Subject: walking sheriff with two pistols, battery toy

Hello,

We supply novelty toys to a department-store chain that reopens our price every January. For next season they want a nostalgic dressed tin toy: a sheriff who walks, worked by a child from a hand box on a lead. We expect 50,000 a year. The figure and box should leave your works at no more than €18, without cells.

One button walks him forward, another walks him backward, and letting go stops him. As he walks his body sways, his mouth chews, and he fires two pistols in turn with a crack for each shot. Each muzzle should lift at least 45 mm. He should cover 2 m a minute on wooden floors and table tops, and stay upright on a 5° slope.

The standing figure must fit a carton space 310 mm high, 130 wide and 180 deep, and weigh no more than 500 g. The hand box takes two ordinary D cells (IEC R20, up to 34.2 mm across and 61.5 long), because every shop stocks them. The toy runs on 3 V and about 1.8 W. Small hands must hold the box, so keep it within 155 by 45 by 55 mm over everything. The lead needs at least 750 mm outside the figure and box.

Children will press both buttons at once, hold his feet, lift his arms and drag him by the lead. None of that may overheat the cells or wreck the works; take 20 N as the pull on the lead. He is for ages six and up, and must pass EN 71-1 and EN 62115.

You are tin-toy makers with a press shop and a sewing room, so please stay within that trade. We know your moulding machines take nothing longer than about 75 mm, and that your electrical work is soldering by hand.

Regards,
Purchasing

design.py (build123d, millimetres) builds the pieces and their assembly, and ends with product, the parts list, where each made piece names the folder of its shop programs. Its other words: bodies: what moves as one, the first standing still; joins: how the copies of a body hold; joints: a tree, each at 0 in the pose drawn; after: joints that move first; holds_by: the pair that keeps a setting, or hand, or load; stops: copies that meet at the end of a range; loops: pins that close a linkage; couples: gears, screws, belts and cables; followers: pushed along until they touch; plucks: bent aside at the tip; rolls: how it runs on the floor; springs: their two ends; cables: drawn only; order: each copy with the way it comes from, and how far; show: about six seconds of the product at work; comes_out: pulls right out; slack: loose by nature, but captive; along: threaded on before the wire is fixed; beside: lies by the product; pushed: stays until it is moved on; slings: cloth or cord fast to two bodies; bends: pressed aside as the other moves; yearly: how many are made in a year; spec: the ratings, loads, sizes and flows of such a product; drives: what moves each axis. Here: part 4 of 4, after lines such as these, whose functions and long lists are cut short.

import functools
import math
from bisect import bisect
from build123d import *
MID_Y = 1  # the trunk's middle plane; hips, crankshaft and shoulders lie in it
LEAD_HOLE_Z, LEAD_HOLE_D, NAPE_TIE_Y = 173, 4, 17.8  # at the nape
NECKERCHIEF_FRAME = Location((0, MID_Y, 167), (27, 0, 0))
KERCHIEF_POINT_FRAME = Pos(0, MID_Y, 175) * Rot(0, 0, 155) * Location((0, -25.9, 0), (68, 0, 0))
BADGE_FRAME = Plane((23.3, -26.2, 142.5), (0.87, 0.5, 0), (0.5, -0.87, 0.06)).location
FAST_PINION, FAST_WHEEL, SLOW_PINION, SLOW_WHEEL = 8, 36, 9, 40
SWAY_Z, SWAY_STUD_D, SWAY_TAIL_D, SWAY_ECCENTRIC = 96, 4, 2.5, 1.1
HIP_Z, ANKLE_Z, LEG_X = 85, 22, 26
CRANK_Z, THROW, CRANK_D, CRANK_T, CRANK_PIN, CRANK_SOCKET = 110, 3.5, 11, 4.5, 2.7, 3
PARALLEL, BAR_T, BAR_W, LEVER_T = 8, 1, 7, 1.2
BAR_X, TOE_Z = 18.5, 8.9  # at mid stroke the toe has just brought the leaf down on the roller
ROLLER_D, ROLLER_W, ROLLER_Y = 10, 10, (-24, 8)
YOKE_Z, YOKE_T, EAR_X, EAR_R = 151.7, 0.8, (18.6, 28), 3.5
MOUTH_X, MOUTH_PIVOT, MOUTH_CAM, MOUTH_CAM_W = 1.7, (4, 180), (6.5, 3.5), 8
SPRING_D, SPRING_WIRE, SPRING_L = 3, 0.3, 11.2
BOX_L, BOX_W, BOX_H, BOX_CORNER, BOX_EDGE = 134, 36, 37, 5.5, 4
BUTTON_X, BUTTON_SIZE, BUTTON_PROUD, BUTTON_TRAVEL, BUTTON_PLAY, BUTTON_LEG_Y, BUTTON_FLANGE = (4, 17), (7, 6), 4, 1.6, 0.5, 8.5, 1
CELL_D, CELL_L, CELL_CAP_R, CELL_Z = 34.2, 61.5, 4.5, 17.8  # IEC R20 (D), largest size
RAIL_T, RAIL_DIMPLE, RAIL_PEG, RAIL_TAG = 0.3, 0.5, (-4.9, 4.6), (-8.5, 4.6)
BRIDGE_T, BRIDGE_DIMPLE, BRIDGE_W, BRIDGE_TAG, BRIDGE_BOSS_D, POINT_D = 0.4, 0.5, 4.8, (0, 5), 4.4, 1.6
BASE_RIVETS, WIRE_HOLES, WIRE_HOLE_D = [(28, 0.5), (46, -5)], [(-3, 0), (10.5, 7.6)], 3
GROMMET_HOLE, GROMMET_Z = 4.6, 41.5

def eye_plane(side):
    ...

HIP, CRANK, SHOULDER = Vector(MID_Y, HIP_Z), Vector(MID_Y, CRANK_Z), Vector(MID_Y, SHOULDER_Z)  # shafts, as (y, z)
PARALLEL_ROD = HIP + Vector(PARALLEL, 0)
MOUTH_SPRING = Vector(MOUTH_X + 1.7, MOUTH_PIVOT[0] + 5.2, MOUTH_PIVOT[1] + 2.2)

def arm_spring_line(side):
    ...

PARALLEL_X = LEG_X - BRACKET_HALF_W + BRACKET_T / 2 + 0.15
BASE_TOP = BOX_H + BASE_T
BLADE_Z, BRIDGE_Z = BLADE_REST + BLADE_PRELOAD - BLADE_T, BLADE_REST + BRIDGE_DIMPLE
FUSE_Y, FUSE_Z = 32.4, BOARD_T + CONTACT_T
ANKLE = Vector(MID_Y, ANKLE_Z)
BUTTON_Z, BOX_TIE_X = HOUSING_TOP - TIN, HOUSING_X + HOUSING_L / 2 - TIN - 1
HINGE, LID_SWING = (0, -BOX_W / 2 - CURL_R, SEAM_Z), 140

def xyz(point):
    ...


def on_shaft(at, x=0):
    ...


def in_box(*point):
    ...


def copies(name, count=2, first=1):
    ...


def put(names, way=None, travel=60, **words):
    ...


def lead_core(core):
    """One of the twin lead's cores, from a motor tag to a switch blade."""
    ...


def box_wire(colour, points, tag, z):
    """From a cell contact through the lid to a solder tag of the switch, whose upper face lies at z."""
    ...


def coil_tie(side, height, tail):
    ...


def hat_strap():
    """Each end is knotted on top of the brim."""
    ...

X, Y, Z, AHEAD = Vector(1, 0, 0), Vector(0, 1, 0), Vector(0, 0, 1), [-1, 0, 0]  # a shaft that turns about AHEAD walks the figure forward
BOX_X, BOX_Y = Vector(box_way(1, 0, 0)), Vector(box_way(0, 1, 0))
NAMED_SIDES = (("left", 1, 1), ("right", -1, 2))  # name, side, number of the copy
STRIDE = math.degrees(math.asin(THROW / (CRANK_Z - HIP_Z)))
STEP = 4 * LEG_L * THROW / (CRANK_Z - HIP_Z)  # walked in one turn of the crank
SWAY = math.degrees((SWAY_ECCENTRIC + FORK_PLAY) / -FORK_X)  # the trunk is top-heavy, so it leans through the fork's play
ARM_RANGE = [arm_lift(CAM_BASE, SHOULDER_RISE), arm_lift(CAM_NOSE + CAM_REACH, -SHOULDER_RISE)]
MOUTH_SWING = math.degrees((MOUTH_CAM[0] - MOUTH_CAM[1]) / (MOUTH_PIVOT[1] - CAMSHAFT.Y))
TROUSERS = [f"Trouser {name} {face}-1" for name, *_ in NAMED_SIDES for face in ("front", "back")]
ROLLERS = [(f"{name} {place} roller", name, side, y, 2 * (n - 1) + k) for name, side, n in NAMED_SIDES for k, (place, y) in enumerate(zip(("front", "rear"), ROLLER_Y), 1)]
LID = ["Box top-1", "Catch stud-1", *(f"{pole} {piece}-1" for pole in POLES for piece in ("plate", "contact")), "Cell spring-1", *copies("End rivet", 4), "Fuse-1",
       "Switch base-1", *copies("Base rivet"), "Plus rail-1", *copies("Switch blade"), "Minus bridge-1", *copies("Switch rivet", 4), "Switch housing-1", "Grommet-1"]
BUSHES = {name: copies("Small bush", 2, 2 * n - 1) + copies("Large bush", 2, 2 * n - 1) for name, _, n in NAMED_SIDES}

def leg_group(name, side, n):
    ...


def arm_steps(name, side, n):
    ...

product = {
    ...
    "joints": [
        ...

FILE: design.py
        *[joint for name, side, _ in NAMED_SIDES for joint in (
            {"name": f"{name} hip", "type": "hinge", "on": "frame", "moves": f"{name} leg", "at": on_shaft(HIP, side * LEG_X), "axis": AHEAD, "range": [-STRIDE, STRIDE]},
            {"name": f"{name} leg bar", "type": "slide", "on": f"{name} leg", "moves": f"{name} leg bar", "at": on_shaft(HIP, side * BAR_X), "axis": [0, 0, -side], "range": [0, 2 * THROW]},
            {"name": f"{name} ankle", "type": "hinge", "on": f"{name} leg", "moves": f"{name} boot", "at": on_shaft(ANKLE, side * LEG_X), "axis": AHEAD, "range": [-STRIDE, STRIDE]},
            {"name": f"{name} parallel bar", "type": "hinge", "on": "frame", "moves": f"{name} parallel bar", "at": on_shaft(PARALLEL_ROD, side * PARALLEL_X), "axis": AHEAD, "range": [-STRIDE, STRIDE]})],
        *[{"name": body, "type": "hinge", "on": f"{name} boot", "moves": body, "at": [side * LEG_X, MID_Y + y, ROLLER_D / 2], "axis": [1, 0, 0]} for body, name, side, y, _ in ROLLERS],
        {"name": "sway", "type": "hinge", "on": "frame", "moves": "trunk", "at": [0, MID_Y, SWAY_Z], "axis": [0, 1, 0], "range": [-SWAY, SWAY]},
        # The shoulders' and the mouth's ranges are their cams' strokes; a hand can lift them further against their springs
        *[{"name": f"{name} shoulder", "type": "hinge", "on": "trunk", "moves": f"{name} arm", "at": on_shaft(SHOULDER, side * EAR_X[1]), "axis": AHEAD, "range": ARM_RANGE} for name, side, _ in NAMED_SIDES],
        {"name": "mouth", "type": "hinge", "on": "trunk", "moves": "jaw", "at": on_shaft(MOUTH_PIVOT, MOUTH_X), "axis": AHEAD, "range": [0, MOUTH_SWING]},
        {"name": "lid", "type": "hinge", "on": "frame", "moves": "lid", "at": xyz(in_box(*HINGE)), "axis": xyz(BOX_X), "range": [0, LID_SWING], "holds_by": ["Catch-1", "Catch stud-1"]},
        # A tie on the lead behind each hole takes its pull off the solder; it turns as the lead twists.
        {"name": "box tie", "type": "hinge", "on": "lid", "moves": "box tie", "at": xyz(in_box(BOX_TIE_X, 0, GROMMET_Z)), "axis": xyz(BOX_X), "slack": True},
        {"name": "nape tie", "type": "hinge", "on": "trunk", "moves": "nape tie", "at": [0, NAPE_TIE_Y, LEAD_HOLE_Z], "axis": [0, 1, 0], "slack": True},
        {"name": "cells", "type": "slide", "on": "lid", "moves": "cells", "at": xyz(in_box(0, 0, CELL_Z)), "axis": [0, 0, -1], "range": [0, CELL_D / 2], "comes_out": True,
         "after": {"lid": LID_SWING}, "holds_by": ["Cell spring-1", "Cell-2"]},
        *[{"name": name, "type": "slide", "on": "lid", "moves": name, "at": xyz(in_box(x, 0, BUTTON_Z)), "axis": [0, 0, -1], "range": [0, BUTTON_TRAVEL]}
          for name, x in zip(("back button", "forward button"), BUTTON_X)],
    ],
    "stops": [stop for name, n in (("back button", 1), ("forward button", 2)) for stop in (
        {"joint": name, "at": 0, "between": [f"Button-{n}", "Switch housing-1"]}, {"joint": name, "at": BUTTON_TRAVEL, "between": [f"Button-{n}", "Box top-1"]})],
    "loops": [loop for name, side, _ in NAMED_SIDES for loop in (
        {"between": [f"{name} leg bar", "crankshaft"], "at": [side * (BAR_X + BAR_T / 2), MID_Y, CRANK_Z + side * THROW], "axis": AHEAD},
        {"between": [f"{name} parallel bar", f"{name} boot"], "at": [side * (PARALLEL_X + LEVER_T / 2), MID_Y + PARALLEL, ANKLE_Z], "axis": AHEAD})],
    "couples": [
        {"follows": "second arbor", "drive": "crank", "ratio": -SLOW_WHEEL / SLOW_PINION, "between": ["Slow pinion-1", "Slow wheel-1"]},
        {"follows": "camshaft", "drive": "second arbor", "ratio": -SLOW_PINION / SLOW_WHEEL, "between": ["Slow wheel-2", "Slow pinion-1"]},
        {"follows": "first arbor", "drive": "second arbor", "ratio": -FAST_WHEEL / FAST_PINION, "between": ["Pinion-2", "Fast wheel-2"]},
        {"follows": "rotor", "drive": "first arbor", "ratio": -FAST_WHEEL / FAST_PINION, "between": ["Pinion-1", "Fast wheel-1"]},
    ],
    "followers": [
        {"joint": "sway", "between": ["Sway fork-1", "Crank-2"], "pushed": True},
        *[{"joint": f"{name} shoulder", "between": [f"Arm lever {name}-1", f"Arm cam-{n}"], "toward": -1} for name, _, n in NAMED_SIDES],
        {"joint": "mouth", "between": ["Mouth lever-1", "Mouth cam-1"], "toward": -1},
    ],
    "springs": [
        *[{"copy": f"Return spring-{n}", "from": [f"{name} arm", xyz(arm_spring_line(side)[0])], "to": ["trunk", xyz(arm_spring_line(side)[1])]} for name, side, n in NAMED_SIDES],
        {"copy": "Return spring-3", "from": ["jaw", xyz(MOUTH_SPRING)], "to": ["trunk", xyz(MOUTH_SPRING + Z * SPRING_L)]},
    ],
    "plucks": [["Reed-1", "Click wheel-1"]],
    "bends": [*[pair for name, _, n in NAMED_SIDES for pair in ([f"Brake leaf {name}-1", f"Leg bar-{n}"], [f"Switch blade-{n}", f"Button-{n}"])],
              ["Catch-1", "Catch stud-1"], ["Catch-1", "Box top-1"]],
    "slings": [[panel, "trunk", panel.split()[1] + " leg"] for panel in TROUSERS],
    "rolls": {"along": [0, -1, 0], "wheels": [[body, f"Roller-{k}"] for body, *_, k in ROLLERS]},
    "beside": ["Box bottom-1", "Catch-1", "Paper insert-1", "Hinge wire-1", *LID, *copies("Cell"), *copies("Button"), "Cable tie-1"],
    "drives": [{"joint": "crank", "by": ["Motor-1", "Motor rotor-1"], "rated": 0.038, "peak": 0.15, "speed": 432}],
    # One rail: 3 V from two D cells, 0.6 A running and 2.2 A stalled. Plus goes from the plus contact through the PTC fuse, which a stall trips, to the plus rail,
    # minus from the cell spring and its contact to the minus bridge. Each core of the twin lead (0.2 mm2, 3 A) joins one motor tag to one switch blade.
    # Both blades rest on the bridge, which brakes the motor; a button takes its blade down to the rail, while the other blade stays the way back.
    # Letting go, or pressing both, stops the toy.
    "cables": [
        lead_core(1), lead_core(-1),
        box_wire("red", [(FUSE_Z - BOX_L / 2 + 0.9, 14, FUSE_Y), (-55, 13, 33), (-22, 9, 34.6), (-11, 2, 35.4), (-5, 0, 35.5), (*WIRE_HOLES[0], BOX_H), (-2, 1, 39.8), (0, 3, 40.4)], RAIL_TAG, BASE_TOP + RAIL_T),
        box_wire("black", [(63.1, 2, FUSE_Y), (63, 8, 33), (58, 11.5, 33.5), (40, 11, 34), (18, 8.5, 34.2), (12, 7.7, 34.6), (*WIRE_HOLES[1], BOX_H), (*WIRE_HOLES[1], 41), (10.5, 6.8, 42.9)], BRIDGE_TAG, BRIDGE_Z + BRIDGE_T),
        hat_strap(),
        coil_tie(-1, 7, [(-3, 3, -4), (-8, 6, -2), (-14, 10, 1)]),
        coil_tie(1, -7, [(-3, 2, -4), (-7, 5, -1), (-11, 10, 2)]),
    ],
    # The lead is threaded through nape and grommet, and the wires are soldered, before trunk and housing are closed; cables have no steps
    "order": [
        {"group": "sounder", "steps": [put("Cross plate-1"), put("Sway stud-1", -Y, 10), put("Reed-1", -Y, 20), put("Drum-1", -Y, 20), put(copies("Drum rivet"), -Y, 15)]},
        {"group": "rear plate", "steps": [put("Cross plate-2"), put("Sway stud-2", Y, 10)]},
        {"group": "left plate", "steps": [put("Gear plate left-1"), put(BUSHES["left"], -X, 10)]},
        {"group": "motor", "steps": [put(["Motor-1", "Motor rotor-1"])]},
        *[{"group": f"{name} wheel", "steps": [put(f"Large hub-{n}"), put(f"Slow wheel-{n}", -X, 10)]} for name, n in (("crank", 1), ("cam", 2))],

        {"group": "crankshaft", "steps": [put("Crankshaft-1"), put("@crank wheel", X, 15)]},
        {"group": "camshaft", "steps": [put("Camshaft-1"), put("Mouth cam-1", -X, 35), put("Click wheel-1", -X, 30)]},
        {"group": "second wheel", "steps": [put("Slow pinion-1"), put("Fast wheel-2", -X, 10)]},
        {"group": "second arbor", "steps": [put("Second arbor-1"), put("@second wheel", X, 15)]},
        {"group": "first arbor", "steps": [put("First arbor-1"), put("Pinion-2", X, 15)]},
        {"group": "first wheel", "steps": [put("Small hub-1"), put("Fast wheel-1", X, 10)]},
        *[leg_group(*sides) for sides in NAMED_SIDES],
        {"group": "neck", "steps": [put("Neck support-1"), put("Mouth lever-1", X, 10), put("Pivot rivet-3", X, 10), put("Return spring-3", X, 15)]},
        {"group": "yoke", "steps": [put("Yoke-1"), put("@neck", Z, 30), put(copies("Support rivet"), -Z, 10),
                                    put(["Arm lever left-1", "Arm lever right-1"], -Z, 30), put("Arm rod left-1", X, 20), put("Arm rod right-1", -X, 20),
                                    put(copies("Set screw"), -Z, 8), put(copies("Return spring"), -Z, 20)]},
        {"group": "head", "steps": [put("Head-1"), put("Cable tie-2", in_place="tied"), *[put(f"Eye-{n}", eye_plane(side).z_dir, 15) for _, side, n in NAMED_SIDES], put("Moustache-1", -Y, 20),
                                    put("Sideburn-1", X, 20), put("Sideburn-2", -X, 20), put("Hair back-1", Y, 40), put("Hair top-1", Z, 40)]},
        *[{"group": f"{name} holster", "steps": [put(f"Holster back-{n}"), put(f"Holster-{n}", X * side, 20)]} for name, side, n in NAMED_SIDES],
        # Each garment is sewn aside on the machine, and then pulled on; only the neckerchief gets a tack on the figure
        {"group": "trousers", "steps": [put(TROUSERS[0]), put(TROUSERS[1], Y, 35), put(TROUSERS[2], -X, 45), put(TROUSERS[3], Y, 35), put("Belt-1", in_place="wound"),
                                        put("Keeper-1", -Y, 15), put("@left holster", X, 30), put("@right holster", -X, 30)]},
        {"group": "shirt", "steps": [put("Shirt front-1"), put("Shirt back-1", Y, 40), put("Waistcoat back-1", Y, 40), put(["Waistcoat left-1", "Waistcoat right-1"], -Y, 35),
                                     put("Badge-1", Plane(BADGE_FRAME).z_dir, 10)]},
        {"group": "neckerchief", "steps": [put("Neckerchief front-1"), put("Neckerchief back-1", Plane(NECKERCHIEF_FRAME).y_dir, 40), put("Neckerchief point-1", Plane(KERCHIEF_POINT_FRAME).z_dir, 15)]},
        {"group": "switch", "steps": [put("Switch base-1"), put(["Plus rail-1"], Z, 10), put(copies("Switch blade"), Z, 10), put("Minus bridge-1", Z, 10), put(copies("Switch rivet", 4), Z, 10)]},
        {"group": "minus end", "steps": [put("Minus plate-1"), put("Minus contact-1", -BOX_X, 10), put("Cell spring-1", -BOX_X, 15)]},
        {"group": "plus end", "steps": [put("Plus plate-1"), put("Plus contact-1", BOX_X, 10), put("Fuse-1", BOX_X, 10)]},
        {"group": "housing", "steps": [put("Switch housing-1"), put("Grommet-1", BOX_X, 10)]},
        {"group": "lid", "steps": [put("Box top-1"), put("Catch stud-1", BOX_Y, 10), put("@minus end", -Z, 30), put("@plus end", -Z, 30), put(copies("End rivet"), BOX_X, 10), put(copies("End rivet", 2, 3), -BOX_X, 10),
                                   put("@switch", Z, 15), put(copies("Base rivet"), -Z, 30), put(copies("Button"), Z, 15), put("Cable tie-1", in_place="tied"), put("@housing", Z, 20), put("Cell-2", -Z, 40), put("Cell-1", -Z, 40)]},
        {"group": "hand box", "steps": [put("Box bottom-1"), put("Catch-1", BOX_Y, 15), put("Paper insert-1", Z, 30), put("@lid", Z, 40), put("Hinge wire-1", -BOX_X, 130)]},

        put("Gear plate right-1"), put(BUSHES["right"], X, 10), put("@sounder", X), put("@rear plate", X), put("Pillar-1", X), put("@motor", X), put("@camshaft", X), put("@second arbor", X), put("@crankshaft", X),
        # The cam wheel is pressed on in mesh, while a jig holds camshaft and crankshaft by their flats: this times the arms to the sway
        put("@cam wheel", X), put("@first arbor", X), put("@left plate", X), put("@first wheel", X), put("Pinion-1", X), put("Capacitor-1", -X),
        put(["Arm cam-1", "Crank-1"], X), put(["Arm cam-2", "Crank-2"], -X), put("Sway fork-1", -X, 20), put(["Hip rod-1", "Parallel rod-1"], X, 70),
        *[step for name, side, n in NAMED_SIDES for step in (put([f"Hip spacer-{n}", f"Parallel spacer-{n}"], X * side, 30), put(f"@{name} leg", X * side, 40), put(f"Clip-{n}", -Z, 8), put(f"Clip-{n + 2}", -Z, 8))],
        put("Stud tie-1", in_place="tied"), put("Trunk back-1", Y), put("Sway clip-2", -Z, 10), put("@yoke", path=[[0, -3.5, 0], [0, 0, 1.5], [0, -70, 0]]),
        put("Trunk front-1", path=[[0, -9, 0], [0, 0, 110]]), put("Sway clip-1", -Z, 10),
        put("@trousers", in_place="threaded"), put("Buckle-1", -Y, 15), put("@shirt", along="Trunk front-1"),
        *[step for sides in NAMED_SIDES for step in arm_steps(*sides)],
        put("@neckerchief", along="Trunk front-1"), put("@head", Z, 50), put("Lip-1", -Y, 35),
        put("Hat-1", Z, 40), put("@hand box", X),
    ],
    "show": [
        {"move": {"forward button": BUTTON_TRAVEL}, "seconds": 0.3},
        {"move": {"crank": 3 * 360, "roll": 3 * STEP}, "seconds": 2.5, "steady": True},
        {"move": {"forward button": 0}, "seconds": 0.3},
        {"move": {"back button": BUTTON_TRAVEL}, "seconds": 0.3},
        {"move": {"crank": 0, "roll": 0}, "seconds": 2.5, "steady": True},
        {"move": {"back button": 0}, "seconds": 0.3},
    ],
    "spec": {"grams": 400, "volts": 3, "watts": 1.8, "use": "toy, held"},  # the mass is an estimate, of the figure without its hand box
}
